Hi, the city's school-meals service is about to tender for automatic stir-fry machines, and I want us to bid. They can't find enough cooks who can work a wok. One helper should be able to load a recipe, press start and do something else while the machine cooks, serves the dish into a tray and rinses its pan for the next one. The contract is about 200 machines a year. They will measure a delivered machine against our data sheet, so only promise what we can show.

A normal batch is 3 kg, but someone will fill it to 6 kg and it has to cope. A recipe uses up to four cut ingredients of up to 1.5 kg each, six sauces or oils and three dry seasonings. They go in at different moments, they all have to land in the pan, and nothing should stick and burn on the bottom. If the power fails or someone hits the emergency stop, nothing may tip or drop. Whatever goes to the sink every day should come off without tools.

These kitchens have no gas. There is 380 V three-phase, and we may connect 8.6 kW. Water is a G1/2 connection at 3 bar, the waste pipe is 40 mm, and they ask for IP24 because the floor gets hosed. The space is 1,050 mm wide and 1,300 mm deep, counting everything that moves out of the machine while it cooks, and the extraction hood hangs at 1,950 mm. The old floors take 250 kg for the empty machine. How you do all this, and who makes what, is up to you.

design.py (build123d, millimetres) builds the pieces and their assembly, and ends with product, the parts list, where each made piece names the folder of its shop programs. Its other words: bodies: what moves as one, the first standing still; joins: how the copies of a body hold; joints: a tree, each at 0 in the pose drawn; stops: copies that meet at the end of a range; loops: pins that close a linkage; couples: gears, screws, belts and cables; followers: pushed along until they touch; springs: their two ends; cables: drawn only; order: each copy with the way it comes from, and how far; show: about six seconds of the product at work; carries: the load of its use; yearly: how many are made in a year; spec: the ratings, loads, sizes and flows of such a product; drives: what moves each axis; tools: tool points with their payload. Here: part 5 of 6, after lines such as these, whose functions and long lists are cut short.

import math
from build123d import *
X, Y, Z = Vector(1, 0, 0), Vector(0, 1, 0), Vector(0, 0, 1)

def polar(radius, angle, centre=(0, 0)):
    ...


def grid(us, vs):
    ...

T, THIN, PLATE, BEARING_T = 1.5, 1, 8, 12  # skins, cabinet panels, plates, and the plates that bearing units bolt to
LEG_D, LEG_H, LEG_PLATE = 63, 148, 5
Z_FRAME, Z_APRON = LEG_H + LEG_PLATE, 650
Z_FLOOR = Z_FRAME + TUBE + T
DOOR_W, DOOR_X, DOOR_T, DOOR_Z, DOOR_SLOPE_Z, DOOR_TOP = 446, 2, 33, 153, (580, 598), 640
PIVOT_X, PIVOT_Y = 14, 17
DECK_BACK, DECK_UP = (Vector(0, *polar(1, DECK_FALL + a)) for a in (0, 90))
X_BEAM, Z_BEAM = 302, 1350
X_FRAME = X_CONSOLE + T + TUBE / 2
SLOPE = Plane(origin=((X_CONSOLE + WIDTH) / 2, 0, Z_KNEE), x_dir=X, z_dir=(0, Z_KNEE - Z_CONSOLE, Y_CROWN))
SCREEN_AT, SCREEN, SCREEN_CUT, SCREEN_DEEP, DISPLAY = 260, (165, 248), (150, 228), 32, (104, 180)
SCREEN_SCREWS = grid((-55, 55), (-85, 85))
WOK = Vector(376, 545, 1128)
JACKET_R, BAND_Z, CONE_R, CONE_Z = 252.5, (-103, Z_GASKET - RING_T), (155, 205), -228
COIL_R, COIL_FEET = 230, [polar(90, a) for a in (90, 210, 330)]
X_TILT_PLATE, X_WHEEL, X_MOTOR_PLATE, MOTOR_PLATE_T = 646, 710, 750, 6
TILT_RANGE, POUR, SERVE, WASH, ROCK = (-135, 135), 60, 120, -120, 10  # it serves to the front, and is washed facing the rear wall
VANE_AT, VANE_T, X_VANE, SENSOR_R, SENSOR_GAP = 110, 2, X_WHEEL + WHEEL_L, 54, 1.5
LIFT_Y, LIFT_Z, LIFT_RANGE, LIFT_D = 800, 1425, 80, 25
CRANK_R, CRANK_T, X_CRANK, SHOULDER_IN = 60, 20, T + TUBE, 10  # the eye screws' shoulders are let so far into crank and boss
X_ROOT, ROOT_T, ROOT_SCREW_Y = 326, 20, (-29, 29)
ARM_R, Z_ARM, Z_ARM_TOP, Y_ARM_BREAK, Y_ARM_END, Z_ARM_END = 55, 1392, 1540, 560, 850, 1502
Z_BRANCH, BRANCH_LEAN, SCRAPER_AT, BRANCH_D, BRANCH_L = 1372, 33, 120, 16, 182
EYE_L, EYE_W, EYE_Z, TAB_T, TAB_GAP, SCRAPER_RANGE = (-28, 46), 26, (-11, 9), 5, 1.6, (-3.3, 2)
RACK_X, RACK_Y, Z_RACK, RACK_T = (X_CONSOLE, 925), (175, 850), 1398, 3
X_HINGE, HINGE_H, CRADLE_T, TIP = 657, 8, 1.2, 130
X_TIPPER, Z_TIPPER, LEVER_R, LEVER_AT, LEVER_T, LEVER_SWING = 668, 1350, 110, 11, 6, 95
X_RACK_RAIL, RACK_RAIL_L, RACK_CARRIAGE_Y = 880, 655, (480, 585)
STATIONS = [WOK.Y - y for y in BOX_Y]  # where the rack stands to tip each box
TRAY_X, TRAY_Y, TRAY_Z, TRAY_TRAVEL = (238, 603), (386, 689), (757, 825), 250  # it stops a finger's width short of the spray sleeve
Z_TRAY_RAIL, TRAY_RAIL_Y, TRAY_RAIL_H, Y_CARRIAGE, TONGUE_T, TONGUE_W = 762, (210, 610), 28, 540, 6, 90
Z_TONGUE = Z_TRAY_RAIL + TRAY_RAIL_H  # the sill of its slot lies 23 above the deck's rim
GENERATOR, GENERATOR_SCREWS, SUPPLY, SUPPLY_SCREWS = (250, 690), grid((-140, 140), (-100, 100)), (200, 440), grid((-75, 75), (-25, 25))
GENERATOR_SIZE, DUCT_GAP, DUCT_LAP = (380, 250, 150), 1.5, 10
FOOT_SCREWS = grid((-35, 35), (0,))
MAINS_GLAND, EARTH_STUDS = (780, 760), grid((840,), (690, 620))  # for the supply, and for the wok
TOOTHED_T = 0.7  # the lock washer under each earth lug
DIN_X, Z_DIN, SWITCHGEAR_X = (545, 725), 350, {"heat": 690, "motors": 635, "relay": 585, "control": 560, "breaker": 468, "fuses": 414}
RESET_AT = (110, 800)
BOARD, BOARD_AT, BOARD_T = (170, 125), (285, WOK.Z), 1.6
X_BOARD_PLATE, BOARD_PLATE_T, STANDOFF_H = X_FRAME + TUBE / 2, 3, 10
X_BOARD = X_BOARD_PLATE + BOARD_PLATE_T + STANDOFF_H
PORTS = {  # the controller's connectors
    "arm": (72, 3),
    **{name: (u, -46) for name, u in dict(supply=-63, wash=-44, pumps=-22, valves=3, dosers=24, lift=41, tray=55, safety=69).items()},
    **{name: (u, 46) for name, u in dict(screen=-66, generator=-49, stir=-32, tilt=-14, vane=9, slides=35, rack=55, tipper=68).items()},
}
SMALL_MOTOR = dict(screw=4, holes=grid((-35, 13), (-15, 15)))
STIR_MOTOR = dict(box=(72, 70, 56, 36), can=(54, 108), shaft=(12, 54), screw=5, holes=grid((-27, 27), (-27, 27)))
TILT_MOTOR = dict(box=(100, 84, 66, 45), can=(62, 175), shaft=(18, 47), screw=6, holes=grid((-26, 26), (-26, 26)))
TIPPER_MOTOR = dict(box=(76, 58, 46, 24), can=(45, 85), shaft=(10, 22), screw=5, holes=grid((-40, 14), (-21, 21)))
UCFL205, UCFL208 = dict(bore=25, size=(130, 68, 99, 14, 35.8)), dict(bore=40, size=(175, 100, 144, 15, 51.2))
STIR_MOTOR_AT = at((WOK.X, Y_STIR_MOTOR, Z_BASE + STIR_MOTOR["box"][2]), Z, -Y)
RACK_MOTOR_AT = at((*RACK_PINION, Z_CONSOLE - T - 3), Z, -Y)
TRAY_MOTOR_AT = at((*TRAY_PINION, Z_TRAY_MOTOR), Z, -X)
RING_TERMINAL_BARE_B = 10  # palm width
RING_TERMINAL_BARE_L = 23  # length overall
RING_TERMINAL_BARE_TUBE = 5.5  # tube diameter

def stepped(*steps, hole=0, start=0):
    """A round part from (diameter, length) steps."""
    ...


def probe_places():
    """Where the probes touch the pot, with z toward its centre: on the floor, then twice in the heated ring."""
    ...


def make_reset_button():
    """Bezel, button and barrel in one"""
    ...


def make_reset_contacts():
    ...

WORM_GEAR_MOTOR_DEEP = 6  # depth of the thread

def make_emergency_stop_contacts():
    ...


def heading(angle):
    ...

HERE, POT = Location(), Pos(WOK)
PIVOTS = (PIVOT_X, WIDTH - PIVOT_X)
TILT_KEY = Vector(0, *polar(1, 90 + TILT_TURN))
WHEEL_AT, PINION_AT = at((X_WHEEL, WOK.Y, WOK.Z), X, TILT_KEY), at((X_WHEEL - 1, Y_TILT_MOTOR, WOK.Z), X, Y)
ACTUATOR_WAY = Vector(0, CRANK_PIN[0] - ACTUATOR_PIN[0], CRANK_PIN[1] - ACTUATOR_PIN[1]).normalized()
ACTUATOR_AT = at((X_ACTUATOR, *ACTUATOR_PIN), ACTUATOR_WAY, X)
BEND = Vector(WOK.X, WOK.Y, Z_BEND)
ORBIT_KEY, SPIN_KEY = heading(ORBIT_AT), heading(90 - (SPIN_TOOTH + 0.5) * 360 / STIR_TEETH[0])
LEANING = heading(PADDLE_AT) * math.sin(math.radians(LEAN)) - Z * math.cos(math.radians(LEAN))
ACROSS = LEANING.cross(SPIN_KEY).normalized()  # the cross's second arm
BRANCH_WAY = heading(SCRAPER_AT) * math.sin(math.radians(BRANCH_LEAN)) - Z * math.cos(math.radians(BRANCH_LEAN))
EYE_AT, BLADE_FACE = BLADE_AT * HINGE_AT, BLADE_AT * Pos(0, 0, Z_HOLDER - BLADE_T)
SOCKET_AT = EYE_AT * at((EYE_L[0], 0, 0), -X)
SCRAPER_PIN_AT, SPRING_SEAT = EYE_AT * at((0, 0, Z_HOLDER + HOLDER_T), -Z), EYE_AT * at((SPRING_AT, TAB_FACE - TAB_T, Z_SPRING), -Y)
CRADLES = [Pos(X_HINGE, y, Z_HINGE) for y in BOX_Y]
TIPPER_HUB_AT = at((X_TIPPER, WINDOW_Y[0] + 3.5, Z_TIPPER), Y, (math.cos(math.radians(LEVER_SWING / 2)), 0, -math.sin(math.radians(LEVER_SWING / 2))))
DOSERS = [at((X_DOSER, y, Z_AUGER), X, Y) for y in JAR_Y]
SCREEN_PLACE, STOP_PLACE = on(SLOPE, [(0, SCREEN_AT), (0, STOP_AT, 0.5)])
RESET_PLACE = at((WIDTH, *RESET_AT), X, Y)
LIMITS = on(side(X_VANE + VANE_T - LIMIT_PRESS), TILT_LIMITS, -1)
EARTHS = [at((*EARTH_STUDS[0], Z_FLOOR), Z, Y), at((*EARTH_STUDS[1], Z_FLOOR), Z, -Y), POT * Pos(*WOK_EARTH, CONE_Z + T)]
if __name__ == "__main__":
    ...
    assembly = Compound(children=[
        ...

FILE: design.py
        STOP_PLACE * make_emergency_stop_contacts(),  # Stop contacts-1
        RESET_PLACE * make_reset_button(),  # Reset button-1
        RESET_PLACE * stepped((28, 5), hole=22, start=-T - 5),  # Reset nut-1
        RESET_PLACE * make_reset_contacts(),  # Reset contacts-1
    ])


# ======================================================================== product
SS, POM, C45 = "stainless steel 304", "acetal (POM)", "steel C45"
COARSE = {3: 0.5, 4: 0.7, 5: 0.8, 6: 1, 8: 1.25, 12: 1.75, 16: 2}


def made(names, material=SS, finish="brushed stainless steel"):
    return {n: {"folder": n.lower().replace(" ", "_"), "material": material, "finish": finish} for n in names.split(", ")}


def standard(names, part):
    return {n: {"bought": part, "finish": "stainless steel"} for n in names.split(", ")}


def unit(name, material, finish, grams, threads=(), **more):
    return {"bought": name, "material": material, "finish": finish, "grams": grams, **({"threads": list(threads)} if threads else {}), **more}


def tapped(d, points, z0, z1, pitch=None):
    return [{"male": False, "d": d, "pitch": pitch or COARSE[d], "from": [*p, z0], "to": [*p, z1]} for p in points]


def threaded(d, z0, z1, pitch=None):
    return [{"male": True, "d": d, "pitch": pitch or COARSE[d], "from": [0, 0, z0], "to": [0, 0, z1]}]


def motor_threads(motor):
    deep, back = 2 * motor["screw"], -motor["box"][2]
    return tapped(motor["screw"], motor["holes"], 0, -deep) + tapped(motor["screw"], motor["holes"], back, back + deep)


def small_worm_motor(name, sold_as):
    return {name: unit(sold_as, "zinc alloy", "zinc alloy", 230, tapped(4, SMALL_MOTOR["holes"], 0, -WORM_GEAR_MOTOR_DEEP)), f"{name} can": unit(sold_as, "nickel steel", "nickel", 160),
            f"{name} tags": unit(sold_as, "brass", "brass", 0.22), f"{name} shaft": unit(sold_as, "steel", "steel", 18.7)}


def grub_thread(size):
    return [{"male": False, "d": 6, "pitch": 1, "from": [0, size["bore"] / 2 + r, size["size"][4] - 4.5], "to": [0, size["bore"] / 2, size["size"][4] - 4.5]} for r in (5.5,)]


def n(name, *numbers):
    """Copies by number: n("Leg", 4) is all four, n("Leg", 2, 3) the second to the third."""
    return [f"{name}-{k}" for k in range(numbers[0] if len(numbers) > 1 else 1, numbers[-1] + 1)]


def one(names):
    return [name if name[-1].isdigit() or name[0] == "@" else name + "-1" for name in names.split(", ")]


def put(copies, way=None, travel=0, **more):
    step = {"put": one(copies) if isinstance(copies, str) else copies, **more}
    if isinstance(way, list):
        return {**step, "path": [list(move) for move in way]}
    return {**step, "from": list(way), "travel": travel} if way is not None else step


def group(name, *steps):
    return {"group": name, "steps": list(steps)}


def joined(how, first, others):
    return [[one(first)[0], other, how] for other in (one(others) if isinstance(others, str) else others)]


def paired(how, first, second):
    return [[a, b, how] for a, b in zip(first, second)]


def hinge(name, base, moves, point, axis, span=None, **more):
    return {"name": name, "type": "hinge", "on": base, "moves": moves, "at": list(point), "axis": list(axis), **({"range": list(span)} if span else {}), **more}


def slide(name, base, moves, point, axis, span):
    return {**hinge(name, base, moves, point, axis, span), "type": "slide"}


ORIGIN = [(0, 0)]
LIMIT = "plunger limit switch M12 x 1, 1 NC, 24 V, with return spring"
TILT_DRIVE = "brushless worm gear motor with driver, pulse output, limit inputs and power-off brake, 24 V 120 W, 14 rpm, 30 N m"
STIR_DRIVE = "brushless worm gear motor with driver and pulse output, 24 V 120 W, 80 rpm, 10 N m"
SLIDE_DRIVE = "worm gear motor 24 V 30 rpm, 1.8 N m, 58 x 40, shaft 8 mm"
TIPPER_DRIVE = "worm gear motor 24 V 40 W, 25 rpm, 6 N m, shaft 10 mm"
DOSER_DRIVE = "planetary gear motor 28 mm, 24 V, 60 rpm, 0.6 N m"
ACTUATOR = "electric linear actuator 24 V, 1000 N, 20 mm/s, stroke 100, self-locking, with end switches and position potentiometer"
COIL = "dished induction coil 400 mm, class H litz wire on a former with ferrites, mat, thermal fuse, two sprung PT1000 probes and a sprung 300 C limiter"
RESET, IDLER_BEARING = "blue reset key for a 22 mm hole, with one NO contact block", "self-aligning ball bearing S2206-2RS 30 x 62 x 20"
JOINT, STOP, SCREEN_UNIT = "universal joint DIN 808 10 x 16 x 52, stainless", "emergency stop button 22 mm, 40 mm head, twist release, 2 NC", "touchscreen 8 inch, 24 V 6 W, RS-485, IP65"
RAIL_12, RAIL_15 = "profile rail and carriages miniature 12, stainless, 655 long", "profile rail and carriage 15, stainless, 400 long"
UNIT_205, UNIT_208 = "oval flanged bearing unit UCFL205, stainless, shaft 25", "oval flanged bearing unit UCFL208, stainless, shaft 40"

# Every blank is brushed free of burr, corner seams are ground round, and the stainless is passivated. Machine screws go in with medium threadlocker, food grade above the wok; those through pot and jacket with sealant.
PIECES = {
    **made("Frame post, Tower post, Cross rail, Side rail, Upright, Spine, Console rail, Tray beam, Leg plate, Cabinet floor, Partition, Gutter, Bay roof, Breaker bracket, Cabinet side, Cabinet back"),
    **made("Door, Left grip, Right grip, Door pin, Top pin, Hinge plate, Deck, Sink, Sink end, Front, Splash guard, Rear wall, Standpipe, Post ring, Spray sleeve"),
    **made("Left skin, Inner skin, Plinth, Arm wrap, Beam, Head box, Head wall, Shelf, Tower lid, Tower back, Console wall, Drip strip, Right skin, Hatch, Screen clamp, Board plate"),
    **made("Jacket band, Carrier ring, Wok hub, Idler hub, Top ring, Jacket cone, Collar, Drive trunnion, Idler trunnion, Idler housing, Idler cap, Seal ring, Tilt plate, Tilt stop, Motor plate, Spacer, Vane"),
    **made("Cheek, Lift shaft, Lift crank, Actuator boss, Arm root, Arm base, Hood, Hood top, Spindle, Knee, Knee socket, Inner shaft, Paddle shaft, Paddle stem, Paddle, Branch rod, Blade holder"),
    **made("Arm stop lug, Bearing spacer, Scraper eye, Scraper socket, Scraper pin, Spring tab, Scraper spring, Blade strip, Cradle keeper, Tray end, Tongue angle"),
    **made("Rack, Rack stop, Hinge lug, Hinge rod, Cradle, Tipper pocket, Tipper hub, Tipper lever, Doubler, Feeder gear rack, Tray, Tray fork, Fork tine, Tongue, Tray gear rack, Tray bracket"),
    **made("Short nozzle, Middle nozzle, Long nozzle, Spout"),
    **made("Pot, Strike", "stainless steel 430"),
    **made("Tilt wheel, Tilt pinion", C45, "blackened steel"),
    **made("Stir pinion, Spin wheel, Orbit wheel", "stainless steel 420", "stainless steel"),  # they run in the steam, in food-grade grease
    **made("Slide pinion", "phosphor bronze", "bronze"),
    **made("Spindle housing", "aluminium 6061-T6", "anodised aluminium"),
    **made("Roller, Pad, Doser block, Doser flange, Doser cap, Auger", POM, "white plastic"),
    **made("Jet head, Pivot collar", POM, "black plastic"),
    **made("Blade, Lead liner", "PTFE", "white plastic"),
    **made("Pot gasket, Doser flap", "silicone", "grey rubber"),
    **made("Controller", "FR4", "green plastic"),
    **made("Ingredient box", "PP", "white plastic"),
    **made("Air duct"),
    **standard("Back screw, Magnet screw, Shelf screw, Lid screw, Tower screw, Hatch screw, Pad screw, Block screw, Pump screw, DIN screw", "TAPPING 4.2x9.5"),
    **standard("Flange screw, Window screw", "TAPPING 4.2x13"), **standard("Cap screw", "TAPPING 4.2x32"),
    **standard("Fan screw", "ISO7380 M4x40"), **standard("Fan nut, Strip nut", "ISO4032 M4"), **standard("Strip stud", "STUD M4x8"),
    **standard("Blade screw", "ISO7380 M5x12"), **standard("Pin screw", "ISO7380 M6x10"), **standard("Park screw", "ISO4762 M6x10"),
    **standard("Wheel stop screw", "ISO4762 M8x16"), **standard("Pinch screw", "ISO4762 M8x40"), **standard("Arm stop screw", "ISO4017 M8x50"), **standard("Arm stop nut", "ISO4032 M8"),
    **standard("Pot screw, Hood screw, Knee screw, Tray motor screw, Screen screw", "ISO7380 M4x8"),
    **standard("Gear rack screw, Rack motor screw, Tongue screw", "ISO7380 M4x10"),
    **standard("Hinge screw, Vane screw, Floor screw, Tipper motor screw", "ISO7380 M5x10"),
    **standard("Doser motor screw, Board screw", "ISO7380 M3x6"),
    **standard("Housing screw", "ISO7380 M4x16"), **standard("Supply screw", "ISO7380 M4x6"),
    "Rack carriage screw": unit("button head screw M3 x 8 with captive washer", "stainless steel A2", "stainless steel", 0.6, threaded(3, -7.5, 0)),
    "Grommet": unit("rubber grommet for a 20 mm hole, 20 x 15, 1.5 mm panel", "rubber EPDM", "black rubber", 1.9, flexible=True),
    "Hose grommet": unit("rubber grommet for a 14 mm hole, 14 x 10, 1.5 mm panel", "rubber EPDM", "black rubber", 1.1, flexible=True),
    "Spout sleeve": unit("flanged reducing sleeve 16 x 10 x 12", "silicone rubber", "white rubber", 2),
    "Hose elbow": unit("push-in elbow 10 mm, for drinking water", POM, "white plastic", 14),
    "Pot washer": unit("thick washer DIN 7349 M4, 12 x 1.6", SS, "stainless steel", 1.2),
    "Idler washer": unit("large washer ISO 7093 M12, 37 x 3", SS, "stainless steel", 22),
    "Pin washer": unit("large washer ISO 7093 M6, 18 x 1.6", SS, "stainless steel", 2.8),
    "Blade sleeve": unit("spacer sleeve 8 x 5.3 x 6", SS, "stainless steel", 1.3),
    "Earth lug": unit("bare ring terminal 6 mm2, M6", "copper, tinned", "tin", 2.1),
    "Earth washer": unit("serrated lock washer DIN 6798 A M6", SS, "stainless steel", 0.4),
    **standard("Stir motor screw", "ISO7380 M5x16"), **standard("Coil screw", "ISO7380 M6x16"), **standard("Root screw", "ISO7380 M8x20"),
    **standard("Rack rail screw", "ISO4762 M3x6"), **standard("Tray rail screw", "ISO4762 M4x14"), **standard("Tilt motor screw", "ISO4762 M6x16"), **standard("Earth stud", "ISO7380 M6x12"),
    **standard("Spacer screw", "ISO4762 M8x110"), **standard("Idler screw", "ISO4762 M12x90"),
    **standard("Bearing bolt", "ISO4017 M12x30"), **standard("Bearing washer", "ISO7089 M12"),  # the units' 16 mm holes let them be lined up, 2 either way
    **standard("Pinion screw, Auger screw", "ISO4026 M3x6"), **standard("Tipper set screw", "ISO4026 M5x8"), **standard("Gear set screw", "ISO4026 M5x6"),
    **standard("Insert screw", "ISO4026 M6x6"), **standard("Lift set screw", "ISO4026 M6x8"),
    **standard("Leg nut", "ISO4032 M16"), **standard("Earth nut", "ISO4032 M6"), **standard("Union nut", "ISO4035 M10x1"), **standard("Rod nut", "DIN1587 M6"),
    "Joint pin": unit("spring pin ISO 8752 3 x 16", SS, "stainless steel", 0.6),
    "Standpipe seal": {"bought": "ORING 30.5x2.5", "material": "rubber EPDM"},
    "Cap seal": {"bought": "ORING 60x2", "material": "rubber EPDM"},
    "Leg": unit("adjustable kitchen leg 63 x 148, M16 stud", SS, "brushed stainless steel", 520, threaded(16, LEG_H, LEG_H + 22)),
    "Door magnet": unit("pot magnet 20 x 6, counterbored, 3 kg", "steel", "nickel", 11),
    "Thumb screw": unit("knurled thumb screw M5 x 20 with dog point", SS, "stainless steel", 9, threaded(5, -17.5, 0)),
    "Stirrer plunger": unit("short indexing plunger with pull knob, all stainless, 5 mm pin, M10 x 1", SS, "stainless steel", 30, threaded(10, -5.8, 0, 1)),
    "Socket pin": unit("spring pin ISO 8752 6 x 28", SS, "stainless steel", 4),
    "Jet head screw": unit("set screw with dog point ISO 4028 M5 x 20", SS, "stainless steel", 2.5, threaded(5, -17.5, 0)),
    "Hole plug": unit("snap-in hole plug 16 mm", "PA6", "black plastic", 1),
    "Coil former": unit(COIL, "PPS-GF40", "black plastic", 1100, tapped(6, COIL_FEET, CONE_Z + T, CONE_Z + T + 16)),
    "Coil winding": unit(COIL, "copper", "copper", 2400),
    "Coil mat": unit(COIL, "glass fibre", "white plastic", 250),
    "Ferrite": unit(COIL, "ferrite", "black plastic", 70),
    "Pot probe": unit(COIL, SS, "stainless steel", 25),
    "Pot limiter": unit(COIL, SS, "stainless steel", 22),
    "Hub key": unit("parallel key DIN6885 AB 10 x 8 x 22", SS, "steel", 13),
    "Wheel key": unit("parallel key DIN6885 AB 10 x 8 x 25", C45, "steel", 15),
    "Lift key": unit("parallel key DIN6885 AB 8 x 7 x 20", C45, "steel", 8),
    "Spindle key": unit("parallel key DIN6885 A 8 x 7 x 20", SS, "steel", 8),
    "Inner key": unit("parallel key DIN6885 A 4 x 4 x 20", SS, "steel", 2.4),
    "Idler inner ring": unit(IDLER_BEARING, "stainless steel 440C", "bright steel", 85),
    "Idler outer ring": unit(IDLER_BEARING, "stainless steel 440C", "bright steel", 175),
    "Spindle inner ring": unit("ball bearing S6906-2RS 30 x 47 x 9", "stainless steel 440C", "bright steel", 17),
    "Spindle outer ring": unit("ball bearing S6906-2RS 30 x 47 x 9", "stainless steel 440C", "bright steel", 33),
    "Idler circlip": unit("bore circlip DIN 472 62 x 2", "spring steel", "blackened steel", 11, flexible=True),
    "Wheel circlip": unit("shaft circlip DIN 471 38 x 1.75", "spring steel", "blackened steel", 5.6, flexible=True),
    "Lift circlip": unit("shaft circlip DIN 471 25 x 1.2", "stainless spring steel 1.4122", "stainless steel", 1.9, flexible=True),
    "Spindle circlip": unit("shaft circlip DIN 471 30 x 1.5", "stainless spring steel 1.4122", "stainless steel", 3.3, flexible=True),
    "Idler seal": unit("rotary shaft seal 40 x 52 x 7", "rubber FKM", "black rubber", 10),
    "Drive seal": unit("rotary shaft seal 40 x 52 x 7", "rubber FKM", "black rubber", 10),
    "Knee seal": unit("rotary shaft seal 12 x 22 x 7, food grade", "rubber FKM", "black rubber", 3),
    "Auger seal": unit("rotary shaft seal 20 x 35 x 7, food grade", "rubber FKM", "black rubber", 7),
    "Spindle seal": unit("rotary shaft seal 35 x 47 x 7", "rubber FKM", "black rubber", 9),
    "Tilt bearing": unit(UNIT_208, SS, "stainless steel", 1250),
    "Tilt insert": unit(UNIT_208, "stainless steel 420", "bright steel", 310, grub_thread(UCFL208)),
    "Lift bearing": unit(UNIT_205, SS, "stainless steel", 500),
    "Lift insert": unit(UNIT_205, "stainless steel 420", "bright steel", 100, grub_thread(UCFL205)),
    "Tilt motor": unit(TILT_DRIVE, "aluminium", "grey paint", 3400, motor_threads(TILT_MOTOR)),
    "Tilt motor shaft": unit(TILT_DRIVE, C45, "steel", 200),
    "Stir motor": unit(STIR_DRIVE, "aluminium", "grey paint", 1700, motor_threads(STIR_MOTOR)),
    "Stir motor shaft": unit(STIR_DRIVE, C45, "steel", 90),
    **small_worm_motor("Slide motor", SLIDE_DRIVE),
    "Tipper motor": unit(TIPPER_DRIVE, "aluminium", "grey paint", 950, motor_threads(TIPPER_MOTOR)),
    "Tipper motor shaft": unit(TIPPER_DRIVE, C45, "steel", 37),
    "Doser motor": unit(DOSER_DRIVE, "steel and zinc", "steel", 85.8, tapped(3, [polar(11, a) for a in range(45, 360, 90)], 0, -5)),
    "Doser motor can": unit(DOSER_DRIVE, "zinc steel", "grey zinc steel", 85),
    "Doser motor shaft": unit(DOSER_DRIVE, C45, "steel", 5.3),
    "Actuator": unit(ACTUATOR, "aluminium", "aluminium", 850),
    "Actuator rod": unit(ACTUATOR, "aluminium", "aluminium", 130),
    "Eye screw": unit("shoulder screw ISO 7379 8 x 30, M6", "steel", "blackened steel", 19, threaded(6, 0, -9)),
    "Spring screw": unit("shoulder screw ISO 7379 8 x 30, M6", SS, "stainless steel", 19, threaded(6, 0, -9)),
    "Roller screw": unit("shoulder screw ISO 7379 6 x 12, M5", SS, "stainless steel", 6, threaded(5, 0, -8)),
    "Tipper pivot": unit("shoulder screw ISO 7379 8 x 6, M6", SS, "stainless steel", 10, threaded(6, 0, -9)),
    "Tilt sensor": unit("inductive proximity sensor M12 x 1, 4 mm, 24 V NPN", "brass", "nickel", 25, threaded(12, -40, 0, 1)),
    "Limit switch": unit(LIMIT, "brass", "nickel", 23, threaded(12, -41, -3, 1)),
    "Limit plunger": unit(LIMIT, "stainless steel 420", "bright steel", 2),
    "Slide sensor": unit("inductive proximity sensor M12 x 1, range 4 mm, 24 V NPN", "brass", "nickel", 25, threaded(12, -40, 0, 1)),
    "Park sensor": unit("inductive proximity sensor 12 mm, foot-mounted, 24 V NPN", "PBT-GF30", "black plastic", 15, tapped(4, ORIGIN, 0, 10)),
    "Tipper sensor": unit("inductive proximity sensor M12 x 1, long, 24 V NPN", SS, "black plastic", 35, threaded(12, -12, 40, 1)),
    "Sensor mount": unit("sealing sensor sleeve M12 x 1", "brass", "copper", 110, tapped(12, ORIGIN, 0, 24, 1)),
    **standard("Sensor nut", "ISO4035 M12x1"),
    "Shaft bush": unit("flanged food-grade dry bush 12 x 16 x 14, flange 20 x 2, to 250 C", "PEEK", "beige plastic", 2),
    "Scraper bush": unit("flanged food-grade dry bush 12 x 16 x 10, flange 20 x 2, to 250 C", "PEEK", "beige plastic", 1.4),

    "Tipper bush": unit("flanged polymer bush 8 x 10 x 5", POM, "grey plastic", 0.4),
    "Joint yoke": unit(JOINT, SS, "stainless steel", 20),
    "Joint cross": unit(JOINT, SS, "stainless steel", 4),
    "Cradle spring": unit("torsion spring 2 x 12, 24 turns, 201 N mm a radian, 25 degrees of preload", "stainless spring steel 301", "stainless steel", 11),
    "Rack rail": unit(RAIL_12, "stainless steel 420", "bright steel", 420),
    "Rack carriage": unit(RAIL_12, "stainless steel 420", "bright steel", 50, tapped(3, grid((-10, 10), (-10, 10)), 13, 9.5)),
    "Tray rail": unit(RAIL_15, "stainless steel 420", "bright steel", 580),
    "Tray carriage": unit(RAIL_15, "stainless steel 420", "bright steel", 180, tapped(4, grid((-13, 13), (-13, 13)), TRAY_RAIL_H, TRAY_RAIL_H - 5)),
    "Jar": unit("seasoning jar 60 x 250 with lid, neck M24 x 1.5", "copolyester", "clear", 120, threaded(24, -17, -2, 1.5)),
    "Union": unit("bulkhead compression union for 6 mm tube, M10 x 1", SS, "stainless steel", 20, threaded(10, -10, 0, 1)),
    "Dosing pump": unit("peristaltic pump 24 V 10 W, 400 ml a minute", "PP", "blue plastic", 300),
    "Bottle": unit("sauce bottle 2 litres with dip-tube cap", "HDPE", "white plastic", 110),
    "Wash pump": unit("diaphragm booster pump 24 V 60 W, 5 litres a minute, with check valve", "PP-GF30", "black plastic", 1300, tapped(5, FOOT_SCREWS, 0, 9)),
    "Water valves": unit("three solenoid water valves on a manifold, 24 V 5 W each", "PA6-GF30", "white plastic", 420, tapped(5, FOOT_SCREWS, 0, 9)),
    "Water inlet": unit("long bulkhead connector G1/2 to 12 mm hose", SS, "stainless steel", 230, threaded(20.955, -108, 0, 1.814)),
    "Inlet nut": unit("back nut G1/2", SS, "stainless steel", 18, tapped(20.955, ORIGIN, 0, 8, 1.814)),
    "Waste": unit("sink waste with strainer and seal, M48 x 2", SS, "stainless steel", 160, threaded(48, -22, 0, 2)),
    "Waste nut": unit("waste back nut M48 x 2", "PP", "grey plastic", 14, tapped(48, ORIGIN, 0, 10, 2)),
    "Drain pipe": unit("push-fit waste pipe 40 x 420", "PP", "grey plastic", 95),
    "Mains gland": unit("cable gland M32 x 1.5", "PA6", "black plastic", 30, threaded(32, -12, 0, 1.5)),
    "Gland nut": unit("gland lock nut M32 x 1.5", "PA6", "black plastic", 6, tapped(32, ORIGIN, 0, 7, 1.5)),
    "Generator": unit("induction generator 380 V three-phase 8 kW, RS-485, with thermal cut-out", "aluminium", "aluminium", 8000, tapped(5, GENERATOR_SCREWS, 0, 10)),
    "Power supply": unit("enclosed power supply 24 V 600 W, 25 A, 225 x 124 x 41", "aluminium", "aluminium", 980, tapped(4, SUPPLY_SCREWS, 0, 5)),
    "DIN rail": unit("top-hat rail EN 60715 35 x 7.5, 180 long", "galvanised steel DX51D", "zinc steel", 60),
    "Breaker rail": unit("top-hat rail EN 60715 35 x 7.5, 112 long", "galvanised steel DX51D", "zinc steel", 38),
    "Breaker window": unit("hinged window for six DIN modules, IP65", "PC V0", "clear", 85),
    "Control fuse": unit("DIN rail fuse holder with a 3 A fuse, 24 V", "PA6 V0", "light grey plastic", 55),
    "Breaker": unit("earth-leakage circuit breaker 4-pole C20 30 mA", "PA6 V0", "light grey plastic", 420),
    "Heat contactor": unit("contactor 3-pole 25 A 400 V, coil 24 V", "PA6 V0", "dark grey plastic", 480),
    "Motor contactor": unit("contactor 32 A DC, coil 24 V", "PA6 V0", "dark grey plastic", 370),
    "Safety relay": unit("two-channel safety relay 24 V with monitored reset", "PA6 V0", "yellow plastic", 190),
    "Circuit protector": unit("electronic circuit protector 24 V, three channels to 10 A", "PA6 V0", "light grey plastic", 160),
    "Fan": unit("axial fan 120 x 120 x 25, 24 V 4 W, 135 m3/h, IP55, to 105 C", "PBT-GF30 V0", "black plastic", 150),
    "Standoff": unit("hexagon standoff M3 x 10, male and female", "brass", "brass", 2, threaded(3, -6, 0) + tapped(3, ORIGIN, STANDOFF_H, 3)),
    "Touchscreen": unit(SCREEN_UNIT, "PC-ABS V0", "#4a4f68 plastic", 750, tapped(4, SCREEN_SCREWS, -SCREEN_DEEP, 9 - SCREEN_DEEP)),
    "Display": unit(SCREEN_UNIT, "glass", "white plastic", 60),
    "Screen gasket": unit(SCREEN_UNIT, "EPDM foam", "black rubber", 3),
    "Stop plate": unit("emergency stop guard 66 mm with two wings", "ABS", "yellow plastic", 18),
    "Stop button": unit(STOP, "PA6", "black plastic", 14, threaded(22, -13, -0.5, 1.5)),
    "Stop head": unit(STOP, "PA6", "red plastic", 14),
    "Stop nut": unit(STOP, "PA6", "grey plastic", 4, tapped(22, ORIGIN, -8, -2, 1.5)),
    "Stop contacts": unit(STOP, "PA6", "grey plastic", 28),
    "Reset button": unit(RESET, "PA6", "blue plastic", 14, threaded(22, -13, 0, 1.5)),
    "Reset nut": unit(RESET, "PA6", "grey plastic", 3, tapped(22, ORIGIN, -T - 5, -T, 1.5)),
    "Reset contacts": unit(RESET, "PA6", "grey plastic", 18),
}

BODIES = {
    "frame": [],
    "wok": one("Jacket band, Carrier ring, Top ring, Jacket cone, Pot gasket, Pot, Collar, Coil former, Coil winding, Coil mat, Pot limiter, Drive trunnion, Idler trunnion, Wheel key, Wheel stop screw, "
               "Idler inner ring, Tilt insert, Insert screw, Tilt wheel, Wheel circlip, Vane, Wok hub, Hub key, Idler hub, Idler washer, Idler screw, Fan-3, Earth stud-3, Earth washer-3, Earth lug-3, Earth nut-3")
    + n("Pot screw", 6) + n("Pot washer", 6) + n("Ferrite", 9) + n("Coil screw", 3) + n("Fan screw", 9, 12) + n("Fan nut", 9, 12) + n("Vane screw", 2) + n("Pot probe", 2) + n("Lead liner", 2),
    **{f"limit {k}": [f"Limit plunger-{k}"] for k in (1, 2)},
    "tilt pinion": one("Tilt motor shaft, Tilt pinion, Gear set screw-4"),
    "arm": one("Lift shaft, Lift crank, Eye screw-2, Lift set screw, Lift circlip, Pinch screw, Pivot collar, Arm root, Arm base, Hood, Hood top, Spindle housing, Park sensor, Spindle seal, Stir motor") + n("Lift insert", 2) + n("Insert screw", 2, 3)
    + n("Lift key", 2) + n("Root screw", 2) + n("Hood screw", 6) + n("Housing screw", 5) + n("Spindle outer ring", 2) + n("Stir motor screw", 4),
    "actuator": ["Actuator-1"],
    "actuator rod": ["Actuator rod-1"],
    "spindle": one("Spindle, Spindle key, Bearing spacer, Orbit wheel, Park screw, Spindle circlip, Knee, Knee socket, Knee seal, Branch rod, Scraper eye, Scraper socket, Socket pin, Stirrer plunger-2, Scraper spring, Spring screw")
    + n("Knee screw", 2) + n("Spindle inner ring", 2) + n("Shaft bush", 4) + n("Scraper bush", 2),
    "scraper": one("Blade holder, Spring tab, Scraper pin, Pin washer, Pin screw, Blade, Blade strip") + n("Blade sleeve", 3) + n("Blade screw", 3),
    "stir motor shaft": one("Stir motor shaft, Stir pinion, Spin wheel") + n("Gear set screw", 2),
    "inner shaft": one("Inner shaft, Inner key, Stir pinion-2, Gear set screw-3, Joint yoke, Joint pin"),
    "cross": ["Joint cross-1"],
    "paddle": one("Joint yoke-2, Joint pin-2, Paddle shaft, Paddle stem, Paddle, Stirrer plunger-1"),
    "rack": one("Rack, Hinge rod, Feeder gear rack, Rack rail") + n("Hinge lug", 5) + n("Rod nut", 2) + n("Rack rail screw", 8) + n("Rack stop", 2) + n("Cradle spring", 4) + n("Gear rack screw", 4),
    **{f"cradle {k}": [f"Cradle-{k}", f"Cradle keeper-{k}", f"Ingredient box-{k}"] for k in (1, 2, 3, 4)},
    **{name: [f"Slide motor shaft-{k}", f"Slide pinion-{k}", f"Pinion screw-{k}"] for k, name in ((1, "rack pinion"), (2, "tray pinion"))},
    "tipper": one("Tipper motor shaft, Tipper hub, Tipper set screw, Tipper lever, Roller, Roller screw, Tipper pivot"),
    "tray": one("Tray, Tray fork, Tongue angle, Tongue, Tray gear rack, Tray carriage") + n("Tray end", 2) + n("Fork tine", 2) + n("Tongue screw", 6),
    **{f"auger {k}": [f"Doser motor shaft-{k}", f"Auger-{k}", f"Auger screw-{k}"] for k in (1, 2, 3)},
    "left door": one("Door, Left grip, Strike"),
    "right door": one("Door-2, Right grip, Strike-2"),
}

# Welds are TIG, ground and brushed where they show, with 309L between pot and collar; laps of sheet on sheet are spot welds. Both hubs are welded on one mandrel.
CORNERS = one("Frame post-1, Tower post, Frame post-2, Frame post-3")
JOINS = [
    *[[f"Cross rail-{1 + k % 2 + level}", post, "weld"] for k, post in enumerate(CORNERS) for level in (0, 2)],
    *[[f"Side rail-{1 + k // 2 + level}", post, "weld"] for k, post in enumerate(CORNERS) for level in (0, 3)],
    *joined("weld", "Side rail-3", n("Cross rail", 2)), *joined("weld", "Side rail-6", n("Cross rail", 3, 4) + n("Upright", 2)),
    *paired("weld", n("Leg plate", 4), CORNERS), *paired("weld", n("Leg plate", 4), n("Leg nut", 4)),
    *joined("weld", "Cabinet floor", n("Side rail", 2) + ["Partition-1"]), *joined("weld", "Partition", "Gutter"), *paired("weld", n("Cabinet side", 2), n("Side rail", 4, 5)),
    *joined("weld", "Bay roof", "Side rail-4, Side rail-6, Cross rail-4"), *joined("weld", "Tower post", "Arm stop lug"), *joined("weld", "Air duct", "Cabinet floor, Tower post"),
    *[[rail, post, "weld"] for rail in n("Console rail", 2) + ["Tray beam-1"] for post in n("Upright", 2)],
    *joined("weld", "Upright-3", "Side rail-4, Actuator boss"), *joined("weld", "Spine", "Tower post, Cheek-1, Cheek-2"),
    *joined("weld", "Tilt plate", n("Console rail", 2) + ["Tilt stop-1"]), *joined("weld", "Board plate", n("Console rail", 2)), *joined("weld", "Tray beam", "Tray bracket"),
    *joined("weld", "Left skin", "Side rail-4, Tower post, Plinth, Arm wrap, Beam, Head box, Front, Idler housing"),
    *joined("weld", "Inner skin", "Plinth, Arm wrap, Beam, Deck, Splash guard, Idler housing"), *joined("weld", "Head wall", "Head box, Beam"),
    *joined("weld", "Console wall", "Upright-1, Upright-2, Deck, Front, Seal ring, Tipper pocket, Rear wall"), *joined("weld", "Drip strip", n("Strip stud", 3)),
    *[[end, other, "weld"] for end in n("Sink end", 2) for other in one("Sink, Deck")], *joined("weld", "Tray", n("Tray end", 2)),
    *joined("weld", "Deck", "Sink, Front, Rear wall, Splash guard, Standpipe-1, Standpipe-2, Post ring-1, Post ring-2"), *paired("weld", n("Post ring", 2), n("Standpipe", 2)),
    *joined("weld", "Front", "Right skin, Doubler, Top pin-1, Top pin-2"), *joined("weld", "Right skin", "Side rail-5"),
    *paired("weld", n("Hinge plate", 2), n("Door pin", 2)), *paired("weld", n("Door", 2) * 2, one("Left grip, Right grip") + n("Strike", 2)),
    *joined("weld", "Jacket band", "Carrier ring, Top ring, Jacket cone"), *joined("weld", "Carrier ring", "Wok hub, Idler hub"), *joined("weld", "Pot", "Collar"),
    *joined("weld", "Hood", "Hood top"), *joined("weld", "Spindle", "Branch rod"), *joined("weld", "Knee", "Knee socket"), *joined("weld", "Paddle", "Paddle stem"),
    *joined("weld", "Scraper eye", "Scraper socket"), *joined("press", "Branch rod", "Socket pin"), *joined("weld", "Blade holder", "Scraper pin, Spring tab"), *paired("weld", n("Cradle", 4), n("Cradle keeper", 4)),
    *joined("weld", "Rack", n("Hinge lug", 5) + n("Rack stop", 2)), *joined("weld", "Tipper hub", "Tipper lever"), *joined("weld", "Tray fork", "Tongue angle, Fork tine-1, Fork tine-2"), *joined("weld", "Tongue angle", "Tongue"), *joined("weld", "Shelf", "Spout"),
    *joined("press", "Idler housing", "Cap seal, Idler seal"), *joined("press", "Idler cap", "Cap seal"), *joined("press", "Idler trunnion", "Idler inner ring"), *joined("press", "Seal ring", "Drive seal"),
    *joined("glue", "Coil former", n("Ferrite", 9)), *joined("press", "Coil former", "Pot probe-1, Pot probe-2, Pot limiter"),  # each slides in its sleeve, on a spring
    *joined("press", "Spindle housing", "Spindle seal, Spindle outer ring-1, Spindle outer ring-2"), *joined("press", "Spindle", n("Shaft bush", 2)), *joined("press", "Knee", n("Shaft bush", 3, 4) + ["Knee seal-1"]),
    *joined("press", "Scraper eye", n("Scraper bush", 2)), *joined("press", "Drive trunnion", n("Lead liner", 2)), *paired("press", n("Doser block", 3), n("Auger seal", 3)), *joined("clamp", "Arm root", "Lift shaft"),
    *paired("press", n("Joint pin", 2), n("Joint yoke", 2)), *joined("press", "Tipper pocket", "Tipper bush"), *joined("press", "Spout", "Spout sleeve"),
    *joined("press", "Waste", "Drain pipe"), *paired("press", n("Hose elbow", 2), n("Standpipe", 2)),  # push-fit joints with their own seals and grips
    *paired("snap", one("Idler circlip, Wheel circlip, Spindle circlip, Lift circlip"), one("Idler housing, Drive trunnion, Spindle, Lift shaft")),
    *paired("snap", n("Hole plug", 2) + one("Grommet, Hose grommet"), one("Inner skin, Left skin, Beam, Beam")), *paired("snap", n("Ingredient box", 4), n("Cradle", 4)),
    *joined("snap", "DIN rail", "Heat contactor, Motor contactor, Safety relay, Control fuse"), *joined("snap", "Breaker rail", "Breaker, Circuit protector"),
    *paired("crimp", n("Union", 6), n("Short nozzle", 2) + n("Middle nozzle", 2) + n("Long nozzle", 2)),  # a nut squeezes a ferrule onto the tube
    *joined("rests", "Tray", n("Fork tine", 2)), *[[bottle, "Cabinet floor-1", "rests"] for bottle in n("Bottle", 6)],
]

# The wok tilts only with the arm up, the arm lifts only with the stirrer parked, and boxes tip only into the upright wok. The rack runs 239 past the back: leave it room.
# The tipper throws a box over in 0.6 s, so that cut food leaves it above the wok; sauces and water come by the nozzles.
JOINTS = [
    hinge("tilt", "frame", "wok", WOK, X, TILT_RANGE, after={"lift": LIFT_RANGE}),
    hinge("tilt pinion", "frame", "tilt pinion", PINION_AT.position, X),
    *[slide(f"limit {k}", "frame", f"limit {k}", place.position, X, (0, 1.5)) for k, place in enumerate(LIMITS, 1)],
    hinge("lift", "frame", "arm", (X_BEAM, LIFT_Y, LIFT_Z), -X, (0, LIFT_RANGE)),
    hinge("actuator swing", "frame", "actuator", ACTUATOR_AT.position, X),
    slide("actuator stroke", "actuator", "actuator rod", ACTUATOR_AT.position, ACTUATOR_WAY, (0, 78)),
    hinge("stir", "arm", "spindle", (WOK.X, WOK.Y, Z_ARM), Z, after={"lift": 0}),
    hinge("scraper", "spindle", "scraper", EYE_AT.position, heading(SCRAPER_AT - 90), SCRAPER_RANGE),
    hinge("stir motor", "arm", "stir motor shaft", STIR_MOTOR_AT.position, Z),
    hinge("inner shaft", "arm", "inner shaft", BEND, Z),
    hinge("cross", "inner shaft", "cross", BEND, SPIN_KEY),
    hinge("paddle spin", "spindle", "paddle", BEND, -LEANING),
    slide("rack", "frame", "rack", (X_RACK_RAIL, WOK.Y, Z_RACK), Y, (STATIONS[-1], STATIONS[0])),
    hinge("rack pinion", "frame", "rack pinion", RACK_MOTOR_AT.position, Z),
    hinge("tipper", "frame", "tipper", (X_TIPPER, WOK.Y, Z_TIPPER), -Y, (0, LEVER_SWING), after={"rack": STATIONS[2]}),
    *[hinge(f"box {k}", "rack", f"cradle {k}", place.position, -Y, (0, TIP)) for k, place in enumerate(CRADLES, 1)],
    slide("tray", "frame", "tray", (X_FRAME, Y_CARRIAGE, Z_TONGUE), -Y, (0, TRAY_TRAVEL)),
    hinge("tray pinion", "frame", "tray pinion", TRAY_MOTOR_AT.position, Z),
    *[hinge(f"doser {k}", "frame", f"auger {k}", place.position, -X) for k, place in enumerate(DOSERS, 1)],
    *[hinge(name, "frame", name, (x, PIVOT_Y, DOOR_Z), way, (0, 201), holds_by="hand") for name, x, way in zip(("left door", "right door"), PIVOTS, (-Z, Z))],
]

OUT, IN, AHEAD = SLOPE.z_dir, -SLOPE.z_dir, heading(SCRAPER_AT + 90)
motor_parts = lambda name, k: [f"{name}{part}-{k}" for part in ("", " can", " tags", " shaft")]
ORDER = [
    # The welded body
    put(CORNERS), put("Cross rail-1", -Y, 60), put("Cross rail-2", Y, 60), put(n("Side rail", 3), -Z, 60), put(n("Leg plate", 4), -Z, 20), put(n("Leg nut", 4), Z, 40),
    put("Cabinet floor", Z, 1400), put("Air duct", Z, 1400), put("Partition", Z, 1400), put("Gutter", Y, 440), put("Cross rail-3", -Y, 60), put("Cross rail-4", Y, 60), put("Side rail-4", -X, 60), put(n("Side rail", 5, 6), Z, 60),
    put("Bay roof", Z, 950), put("Arm stop lug", -Y, 20),
    put(n("Upright", 3), Z, 950), put(n("Console rail", 2) + ["Tray beam-1"], X, 300), put("Tilt plate, Board plate, Tray bracket", X, 300), put("Tilt stop", X, 30), put("Spine", Y, 60), put(n("Cheek", 2), Y, 150),
    put("Actuator boss", X, 30), put("Cabinet side-1", -X, 40), put("Cabinet side-2", X, 40), put("Left skin", -X, 50), put("Console wall", Z, 950), put("Tipper pocket", X, 280),
    put("Seal ring", -X, 30), put("Inner skin", -Y, 900), put("Beam", -Y, 900), put("Plinth, Arm wrap", -Y, 740), put("Idler housing", -X, 110), put("Head box", -Y, 740), put("Head wall", Z, 230),
    put("Deck", -Y, 900), group("sink", put("Sink"), put("Sink end-1", -X, 10), put("Sink end-2", X, 10)), put("@sink", [-Z * 140, -Y * 420]),
    put("Splash guard", DECK_BACK, 200), put("Rear wall", Y, 180), put("Standpipe-1", Z, 950), put("Standpipe-2", DECK_UP, 950), put("Post ring-1", -Z, 30), put("Post ring-2", -DECK_UP, 30),
    put("Front", -Y, 900), put("Doubler", [-Z * 60, X * 120]), put(n("Top pin", 2), -Z, 20), put("Right skin", X, 280),
    put(n("Leg", 4), -Z, 40), put(n("Pad", 5), Z, 20), put(n("Pad screw", 4), [-Z * 45, X * 280]), put("Pad screw-5", [-Z * 15, -X * 60]), put("Grommet, Hose grommet", Y, 15),
    # Tray slide and wash jets
    put("Tray rail, Tray carriage", [Z * 40, X * 280]), put(n("Tray rail screw", 5) + ["Tray rail screw-7"], Z, 30), put("Tray rail screw-6", Z, 30, aside={"Tray carriage-1": [0, -60, 0]}),
    group("fork", put("Tray fork"), put(n("Fork tine", 2), Z, 70), put("Tongue angle", -Z, 20), put("Tongue", Z, 20)), put("@fork", [-X * 110, Z * 90, -Y * 720]), put(n("Tongue screw", 4), Z, 20),
    group("strip", put("Drip strip"), put(n("Strip stud", 3), X, 10)), put("@strip", [-X * 9.5, Z * 70, -X * 30]), put(n("Strip nut", 3), X, 15),
    put("Tray gear rack", X, 230), put(n("Tongue screw", 5, 6), Z, 20), put(n("Slide sensor", 2, 3), [-Z * 60, X * 100, Z * 60, X * 130]), put(n("Sensor nut", 3, 4), [-Z * 40, X * 100, Z * 40, X * 130]),
    put(motor_parts("Slide motor", 2), [-Z * 20, X * 220]), put(n("Tray motor screw", 4), Z, 20), put("Slide pinion-2", Z, 30), put("Pinion screw-2", -X, 12),
    put("Hose elbow-1", [-Z * 25, Y * 60, -Z * 130, -Y * 200]), put("Hose elbow-2", [-DECK_UP * 34, -Y * 314, -Z * 130, -Y * 460]),
    put("Standpipe seal-1", Z, 20), put("Standpipe seal-2", DECK_UP, 20), put("Spray sleeve", Z, 60), put("Thumb screw", X, 15), put("Jet head", DECK_UP, 60), put("Jet head screw", -X, 30),
    # Tipper and rack drive
    put("Tipper bush", -Y, 10), put("Tipper sensor", Z, 30), put("Sensor nut", -Z, 15), put("Sensor mount", [Z * 60, -X * 60]),
    group("lever", put("Tipper hub"), put("Tipper lever", Y, 80), put("Roller", Y, 10), put("Roller screw", Y, 30), put("Tipper set screw", -TIPPER_HUB_AT.x_axis.direction, 15)),
    put("@lever", -X, 180), put("Tipper pivot", [Y * 30, -Z * 30, X * 280]),
    put("Tipper motor, Tipper motor shaft", [-Y * 25, -Z * 30, X * 280]), put(n("Tipper motor screw", 4), [Y * 12, -X * 90]),
    put(motor_parts("Slide motor", 1), [-Z * 60, X * 120]), put(n("Rack motor screw", 4), Z, 20), put("Slide pinion-1", Z, 30), put("Pinion screw-1", -Y, 12), put("Slide sensor-1", [-Z * 60, X * 80]), put("Sensor nut-2", [-Z * 60, X * 80]),
    # Dosers and nozzles
    *[group(f"doser {k}", put(f"Doser motor-{k}, Doser motor can-{k}, Doser motor shaft-{k}"), put(f"Doser flange-{k}", X, 20), put(n("Doser motor screw", 4 * k - 3, 4 * k), X, 15),
            put(f"Auger-{k}", X, 20), put(f"Auger screw-{k}", Y, 25), group(f"block {k}", put(f"Doser block-{k}"), put(f"Auger seal-{k}", -X, 25)), put(f"@block {k}", X, 80),
            put(n("Flange screw", 2 * k - 1, 2 * k), -X, 90), put(f"Doser flap-{k}", X, 10), put(f"Doser cap-{k}", X, 10), put(n("Cap screw", 2 * k - 1, 2 * k), X, 40)) for k in (1, 2, 3)],
    *[put(f"@doser {k}", X, 120) for k in (1, 2, 3)], put(n("Block screw", 6), -Z, 15), group("shelf", put("Shelf"), put("Spout", -Y, 30), put("Spout sleeve", Y, 15)), put("@shelf", Z, 230), put(n("Shelf screw", 3), Z, 15),
    put(n("Union", 6), -Y, 40), put(n("Union nut", 6), Y, 25), put(n("Short nozzle", 2), -Y, 200), put(n("Middle nozzle", 2), -Y, 200), put(n("Long nozzle", 2), -Y, 200),
    # Wok
    group("pot", put("Pot"), put("Collar", Z, 20)),
    group("wok", put("Jacket band"), put("Carrier ring", Z, 160), put("Wok hub", X, 40), put("Idler hub", -X, 40), put("Top ring", Z, 20), put("Jacket cone", -Z, 20),
          put("Fan-3", Z, 340), put(n("Fan screw", 9, 12), -Z, 45), put(n("Fan nut", 9, 12), Z, 340),
          put("Earth stud-3", -Z, 25), put("Earth washer-3", Z, 340), put("Earth lug-3", Z, 340), put("Earth nut-3", Z, 340),
          put(one("Coil former, Coil winding, Coil mat, Pot probe-1, Pot probe-2, Pot limiter") + n("Ferrite", 9), Z, 340), put(n("Coil screw", 3), -Z, 20), put("Pot gasket", Z, 20), put(n("Pot washer", 6), Z, 20), put("@pot", Z, 280), put(n("Pot screw", 6), Z, 20)),
    put("Idler seal", X, 20), put("@wok", -Y, 820),
    group("idler", put("Idler trunnion"), put("Idler inner ring, Idler outer ring", -X, 25)), put("@idler", -X, 160), put("Idler circlip", -X, 80), put("Idler washer", -X, 80), put("Idler screw", -X, 160),
    group("cap", put("Idler cap"), put("Cap seal", X, 12)), put("@cap", -X, 20),
    group("trunnion", put("Drive trunnion"), put("Hub key", TILT_KEY, 15), put("Lead liner-1", -X, 70), put("Lead liner-2", X, 70)), put("@trunnion", X, 300), put("Drive seal", X, 130),
    put("Tilt bearing, Tilt insert", X, 260), put(n("Bearing washer", 2), X, 40), put(n("Bearing bolt", 2), X, 40), put("Insert screw-1", Z, 12), put("Wheel key", TILT_KEY, 15),
    group("wheel", put("Tilt wheel"), put("Wheel stop screw", -X, 20)), put("@wheel", X, 220), put("Wheel circlip", X, 200), put("Vane", X, 200), put(n("Vane screw", 2), X, 20), put(n("Spacer", 4), X, 260),
    group("tilt drive", put("Motor plate"), put("Tilt motor, Tilt motor shaft", X, 60), put(n("Tilt motor screw", 4), -X, 25), put("Tilt pinion", -X, 50), put("Gear set screw-4", Y, 12),
          put(n("Tilt sensor", 3), X, 40), *[put(f"Limit switch-{k}, Limit plunger-{k}", X, 40) for k in (1, 2)], put(n("Sensor nut", 5, 9), X, 30)), put("@tilt drive", X, 220), put(n("Spacer screw", 4), X, 120),
    # Lift and stirrer
    *[put(f"Lift bearing-{k}, Lift insert-{k}", Y, 130) for k in (1, 2)], *[put(n(name, k, k + 1), way, 35) for k, way in ((3, X), (5, -X)) for name in ("Bearing washer", "Bearing bolt")],
    group("actuator", put("Lift crank"), put("Actuator, Actuator rod", X, 30), put("Eye screw-2", X, 40)), put("@actuator", Z, 520), put("Eye screw-1", X, 60), put("Hole plug-1", X, 10), put("Hole plug-2", -X, 10),
    put("Lift shaft", X, 330), put("Lift key-1", [-X * 20.5, Z * 50, X * 20, Z * 180]), put("Lift set screw-1", Z, 15), put(n("Insert screw", 2, 3), Y, 12), put("Pivot collar", X, 60),
    group("arm stop", put("Arm stop screw"), put("Arm stop nut", -Y, 55)), put("@arm stop", Y, 55),
    group("joint", put("Joint yoke-1, Joint cross, Joint yoke-2"), put("Inner shaft", Z, 30), put("Paddle shaft", LEANING, 30), put("Joint pin-1", SPIN_KEY, 25), put("Joint pin-2", ACROSS, 25)),
    group("knee", put("Knee"), put("Knee socket", Z, 20), put("Shaft bush-3", [LEANING * -46, Z * 40]), put("Shaft bush-4", LEANING, 25), put("@joint", -LEANING, 170), put("Knee seal", LEANING, 40)),
    group("paddle", put("Paddle stem"), put("Paddle", LEANING, 40)),
    group("scraper", put("Blade holder"), put("Scraper pin, Spring tab", AHEAD, 30), put(n("Blade sleeve", 3), AHEAD, 15), put("Blade", AHEAD, 15), put("Blade strip", AHEAD, 15), put(n("Blade screw", 3), AHEAD, 15)),
    group("stirrer", put("Spindle"), put("Branch rod", BRANCH_WAY, 30), put("Socket pin", SOCKET_AT.x_axis.direction, 30), group("eye", put("Scraper eye"), put("Scraper socket", -BRANCH_WAY, 20)), put("@eye", BRANCH_WAY, 60), put("Stirrer plunger-2", SOCKET_AT.x_axis.direction, 25), put("Scraper bush-1", AHEAD, 15), put("Scraper bush-2", -AHEAD, 15),
          put("Shaft bush-1", -Z, 70), put("@knee", -Z, 240), put("Knee screw-1", Z.cross(ORBIT_KEY), 12), put("Knee screw-2", ORBIT_KEY.cross(Z), 12),
          put("@scraper", -AHEAD, 28), put("Pin washer", AHEAD, 15), put("Pin screw", AHEAD, 15), put("Scraper spring", SPRING_SEAT.z_axis.direction, 10), put("Spring screw", SPRING_SEAT.z_axis.direction, 45)),
    group("arm", put("Arm base"), put("Arm root, Spindle housing, Park sensor", Z, 30), put(n("Root screw", 2) + n("Housing screw", 5), -Z, 30),
          put("Spindle inner ring-1, Spindle outer ring-1", -Z, 40), put("Spindle seal", -Z, 20), put("Bearing spacer", Z, 50), put("Spindle inner ring-2, Spindle outer ring-2", Z, 30),
          put("Stir motor, Stir motor shaft", Z, 80), put(n("Stir motor screw", 4), -Z, 25), put("Stir pinion-1", Z, 60), put("Gear set screw-1", Y, 12),
          put("@stirrer", -Z, 140), put("Spindle key", ORBIT_KEY, 12), group("orbit wheel", put("Orbit wheel"), put("Park screw", -Z, 15)), put("@orbit wheel", Z, 70), put("Spindle circlip", Z, 50), put("Shaft bush-2", Z, 50),
          put("Spin wheel", Z, 40), put("Gear set screw-2", Y, 12), put("Inner key", SPIN_KEY, 10), put("Stir pinion-2", Z, 40), put("Gear set screw-3", SPIN_KEY, 12),
          put("@paddle", LEANING, 50), put("Stirrer plunger-1", ACROSS, 35)),
    put("@arm", X, 150, turn={"at": [X_ROOT, LIFT_Y, LIFT_Z], "axis": [-1, 0, 0], "angle": LIFT_RANGE}), put("Lift key-2", X, 30), put("Lift circlip", X, 15), put("Pinch screw", Y, 50),
    group("hood", put("Hood"), put("Hood top", Y, 380)), put("@hood", Z, 180), put(n("Hood screw", 3), -X, 15), put(n("Hood screw", 4, 6), X, 15),
    # Box rack
    group("rack", put("Rack"), put(n("Hinge lug", 5), Z, 20), put(["Feeder gear rack-1", *n("Rack stop", 2)], -Z, 20), put(n("Gear rack screw", 4), -Z, 15), put(["Rack rail-1", *n("Rack carriage", 2)], -Z, 20),
          put(n("Rack rail screw", 8), -Z, 15, aside={"Rack carriage-1": [0, -40, 0], "Rack carriage-2": [0, 28, 0]}),
          *[step for k in (1, 2, 3, 4) for step in (group(f"cradle {k}", put(f"Cradle-{k}"), put(f"Cradle keeper-{k}", -Z, 10)), put(f"@cradle {k}", Z, 40))],
          put(n("Cradle spring", 4), Z, 40), put("Hinge rod", Y, 700), put("Rod nut-1", -Y, 15), put("Rod nut-2", Y, 15)),
    put("@rack", Z, 380), put(n("Rack carriage screw", 8), [-Z * 60, X * 60]),
    # Plumbing and electrics
    put("Waste", Z, 60), put("Waste nut", -Z, 50), put("Drain pipe", -Z, 460),
    put("Water valves", [Z * 100, X * 150, -Y * 460]), put("Wash pump", [Z * 50, -Y * 420]), put("Generator", Y, 340), put(n("Floor screw", 8), -Z, 60),
    put("Water inlet", [Z * 120, -Y * 150]), put("Inlet nut", -Z, 120),
    put("Power supply", Y, 430), put(n("Supply screw", 4), -Y, 15), put(n("Dosing pump", 6), -Y, 560), put(n("Pump screw", 12), -Y, 15),
    put("DIN rail", Y, 430), put(n("DIN screw", 2), Y, 15), put("Heat contactor, Motor contactor, Safety relay, Control fuse", Y, 430),
    group("breakers", put("Breaker bracket"), put("Breaker rail", -Y, 60), put(n("DIN screw", 3, 4), -Y, 60), put("Breaker", -Y, 80), put("Circuit protector", -Y, 80)), put("@breakers", [Y * 30, Z * 60, Y * 400]),
    put("Breaker window", [-Y * 30, Z * 40, -Y * 450]), put(n("Window screw", 4), -Y, 15),
    put("Mains gland, Earth stud-1, Earth stud-2", -Z, 30), put(n("Earth washer", 2), Z, 25), put(n("Earth lug", 2), Z, 25), put("Gland nut, Earth nut-1, Earth nut-2", Z, 25),
    put("Touchscreen, Display, Screen gasket", OUT, 50), put(n("Screen clamp", 2), [IN * 160, X * 260]), put(n("Screen screw", 4), [IN * 160, X * 260]),
    put("Stop plate", OUT, 10), put("Stop button, Stop head", OUT, 30), put("Stop nut", [IN * 220, X * 200]), put("Stop contacts", [IN * 220, X * 200]),
    put("Reset button", X, 30), put("Reset nut", [-X * 20, Y * 150, X * 60]), put("Reset contacts", [-X * 20, Y * 150, X * 90]),
    put(n("Standoff", 6), X, 230), put("Controller", X, 230), put(n("Board screw", 6), X, 15),
    # Covers, doors and what the cook puts in
    group("back", put("Cabinet back"), put(n("Fan", 2), -Y, 20), put(n("Fan screw", 8), Y, 45), put(n("Fan nut", 8), -Y, 20)), put("@back", Y, 50), put(n("Back screw", 8), Y, 15),
    put("Tower back", Y, 20), put(n("Tower screw", 8), Y, 15), put("Tower lid", Z, 20), put(n("Lid screw", 7), Z, 15), put("Hatch", X, 50), put(n("Hatch screw", 8), X, 15),
    put(n("Bottle", 6)[::2], -Y, 400), put(n("Bottle", 6)[1::2], -Y, 300), put(n("Door magnet", 2), -Y, 60), put(n("Magnet screw", 2), -Y, 60),
    *[step for k, grip in ((1, "Left grip"), (2, "Right grip")) for step in (
        group(f"door {k}", put(f"Door-{k}"), put(grip, Z, 50), put(f"Strike-{k}", Y, 10)), put(f"@door {k}", [-Z * 8, -Y * 60]),
        group(f"hinge {k}", put(f"Hinge plate-{k}"), put(f"Door pin-{k}", Z, 10)), put(f"@hinge {k}", -Z, 30))],
    put(n("Hinge screw", 4), -Z, 15), group("tray", put("Tray"), put("Tray end-1", -X, 10), put("Tray end-2", X, 10)), put("@tray", [Z * 70, -Y * 200, -X * 70, -Y * 520]),
    put(n("Jar", 3), Z, 270), put(n("Ingredient box", 4), [X * 85, Z * 360]),
]


def cable(d, *points, finish="black rubber"):
    """Through these corners, with bends of 3.3 diameters; a body's name among them holds for the corners after it."""
    body, corners = "frame", []
    for p in points:
        if isinstance(p, str):
            body = p
        else:
            corners.append((body, Vector(p)))
    ways = [(b - a).normalized() for (_, a), (_, b) in zip(corners, corners[1:])]
    through = []
    for (body, corner), a, b in zip(corners, ways[:1] + ways, ways + ways[-1:]):
        back = 3.3 * d * math.tan(math.radians(a.get_angle(b)) / 2)
        ends = [(corner - a * back, a), (corner + b * back, b)] if back > 0.1 else [(corner, a)]
        through += [[body, list(p), list(way)] for p, way in ends]
    return {"d": d, "finish": finish, "through": through}


def hose(d, *points):
    return cable(d, *points, finish="white rubber")


def from_port(name, x, *heights, aside=0):
    """Out of a connector to the riser at x, and along that to each height."""
    y, z = BOARD_AT[0] + PORTS[name][0] + aside, BOARD_AT[1] + PORTS[name][1]
    return [(X_BOARD + BOARD_T, y, z), *[(x, y, height) for height in (z, *heights)]]


def under_deck(name, x, y, z, aside=0):
    """Down the console and back to the lane at y."""
    return [*from_port(name, x, z, aside=aside), (x, y, z)]


def into_lift_shaft(lane, z, u, v):
    """Across under the deck, up the column and through the hollow shaft."""
    y, height = LIFT_Y + u, LIFT_Z + v
    return [(105 + u, lane, z), (105 + u, y, z), (14 - v, y, z), (14 - v, y, height), "arm", (X_CRANK + 60, y, height)]


def into_trunnion(u, v, low):
    """Up the console from that height, hanging free to twist, and through the drive trunnion."""
    y, z, rise = WOK.Y + u, WOK.Z + v, 844 + v
    return [(rise, y, low), (rise, y, z), "wok", (X_WHEEL, y, z)]


def from_generator(y):
    return [(X_GENERATOR, y, 320), (844, y, 320)]


def terminal(name, way, aside=0, back=0):
    """On top of a DIN module (way 1) or under it (-1)."""
    return Vector(SWITCHGEAR_X[name] + aside, 500 + back, Z_DIN + way * 42)


def to_terminal(name, way, length, aside=0, back=0):
    return [terminal(name, way, aside, back) + Z * way * length, terminal(name, way, aside, back)]


point = lambda place, *local: (place * Pos(*local)).position
in_wok = lambda r, y, z: WOK + Vector(r, y, z)
X_GENERATOR, TAGS = GENERATOR[0] + GENERATOR_SIZE[0] / 2, (-100, 0, -16.5)
LUG_END = (RING_TERMINAL_BARE_L - RING_TERMINAL_BARE_B / 2, 0, TOOTHED_T + RING_TERMINAL_BARE_TUBE / 2)
X_SENSOR_END, X_LIMIT_END = X_VANE + VANE_T + SENSOR_GAP + 40, LIMITS[0].position.X + 41
PROBE_ENDS = [point(POT * place, 0, 0, -36.5) for place in probe_places()]
RISERS = [(86 - 8 * (k % 3), 826 + 8 * (k // 3)) for k in range(6)]  # the sauce hoses, beside the crank

# Rails. 380 V three-phase, 14 A: gland, C20 earth-leakage breaker, heat contactor, 8 kW generator, which the controller caps at 7 kW; earth to its own stud, and from a second stud to the wok.
#   24 V, 25 A from the 600 W supply: 1.5 A through the 3 A control fuse for controller, touchscreen, sensors, fans, safety relay and contactor coils; the controller makes 5 V.
#   24 V for all that moves, through the 32 A motor contactor, which alone feeds the circuit protector: 10 A each for tilt, stirrer and the controller's motors.
#   The stop button's two NC contacts trip the safety relay, which drops both contactors; only the reset button arms it again. The pot's limiter lies in the heat contactor's coil lead.
# Loads. Tilt and stirrer: 6 A each (10 A peak) from the protector to their own drivers, which release the tilt brake; speed, direction, run and their pulse counts: ports "tilt" and "stir".
#   The two limit switches go straight to the tilt driver, and each bars one direction.
#   Actuator (3 A) and tipper (2.2 A): a DRV8874 bridge each, which reports its current, ports "lift" and "tipper". Rack and tray (0.6 A, 2.5 A stalled): a DRV8871 each, ports "rack" and "tray".
#   Dosers (0.35 A), pumps (0.4 A), valves (0.2 A) and fans: a MOSFET each, ports "dosers", "pumps" and "valves". Wash pump (2.5 A): MOSFET, port "wash". Each group has its fuse on the board.
#   Three tilt sensors: port "vane". Rack, tipper, tray and parking sensors: port "slides". Arm potentiometer: port "arm". Both pot probes: the generator, which heeds the hotter.
#   Touchscreen and generator: RS-485, ports "screen" and "generator". Supply and monitor of the safety relay: port "safety".
# The coil's leads are double-insulated in silicone and glass, and are tied at both ends of the trunnion, so that they twist only where they hang free.
# The controller's ports are keyed by series and pin count: JST PH for sensors and RS-485, XH for drives, small loads and the safety relay, VH for supply, actuator and wash pump.
CABLES = [
    cable(14, (*MAINS_GLAND, Z_FRAME), (*MAINS_GLAND, 250), *to_terminal("breaker", -1, 58)),
    cable(4, (*MAINS_GLAND, 215), point(EARTHS[0], 55, 0, LUG_END[2]), point(EARTHS[0], *LUG_END), finish="green rubber"),
    cable(4, point(EARTHS[1], *LUG_END), *into_trunnion(0, 5.6, Z_FLOOR + LUG_END[2]), in_wok(222, 0, 5.6), in_wok(222, 15, -50), in_wok(150, 15, -210), point(EARTHS[2], *LUG_END), finish="green rubber"),
    cable(9, *to_terminal("breaker", 1, 70, 20, -12)[::-1], *to_terminal("heat", 1, 70, 0, -12)),
    cable(11, *to_terminal("heat", -1, 40)[::-1], (SWITCHGEAR_X["heat"], 620, 268), (X_GENERATOR, 620, 268)),
    cable(7, *to_terminal("breaker", 1, 78, -20, -12)[::-1], (345, 500, 470), (SUPPLY[0] + 96, 500, 470)),
    cable(8, (SUPPLY[0] + 96, 500, 410), (345, 500, 410), (345, 484, 270), *to_terminal("motors", -1, 38, 0, -16)),
    cable(4, (SUPPLY[0] + 96, 500, 425), (358, 500, 425), (358, 514, 288), *to_terminal("control", -1, 20, 0, 14)),
    cable(8, *to_terminal("motors", 1, 36, 8)[::-1], *to_terminal("fuses", 1, 36)),
    *[cable(3, *to_terminal("relay", 1, 14 + 5 * k, 5 - 5 * k, -12)[::-1], *to_terminal(name, 1, 14 + 5 * k, -15, -12)) for k, name in enumerate(("motors", "heat"))],
    cable(5, *to_terminal("relay", 1, 26, -6, 10)[::-1], (579, 592, 418), (770, 592, 418), (770, 592, 688), (770, 105, 688), point(STOP_PLACE, 0, 0, -87), point(STOP_PLACE, 0, 0, -47)),
    cable(4, *to_terminal("relay", 1, 14, 0, 10)[::-1], (585, 580, 406), (822, 580, 406), (822, 580, 682), (822, RESET_AT[0] - 10, 682), point(RESET_PLACE, -10, 0, -78), point(RESET_PLACE, -10, 0, -52)),
    cable(8, *under_deck("supply", 836, 600, 672), (836, 600, 440), (426, 600, 440), *to_terminal("fuses", 1, 48, 12, 12)),
    cable(4, *under_deck("supply", 828, 608, 672, 5), (828, 608, 410), (SWITCHGEAR_X["control"], 608, 410), *to_terminal("control", 1, 18, 0, 12)),
    cable(4, *under_deck("safety", 780, 584, 678), (780, 584, 412), (591, 584, 412), *to_terminal("relay", 1, 20, 6, 10)),
    cable(5, *from_port("screen", 735), point(SCREEN_PLACE, 0, 0, -75), point(SCREEN_PLACE, 0, 0, -SCREEN_DEEP)),
    cable(4, *under_deck("generator", 846, 680, 672), (846, 680, 295), (X_GENERATOR, 680, 295)),
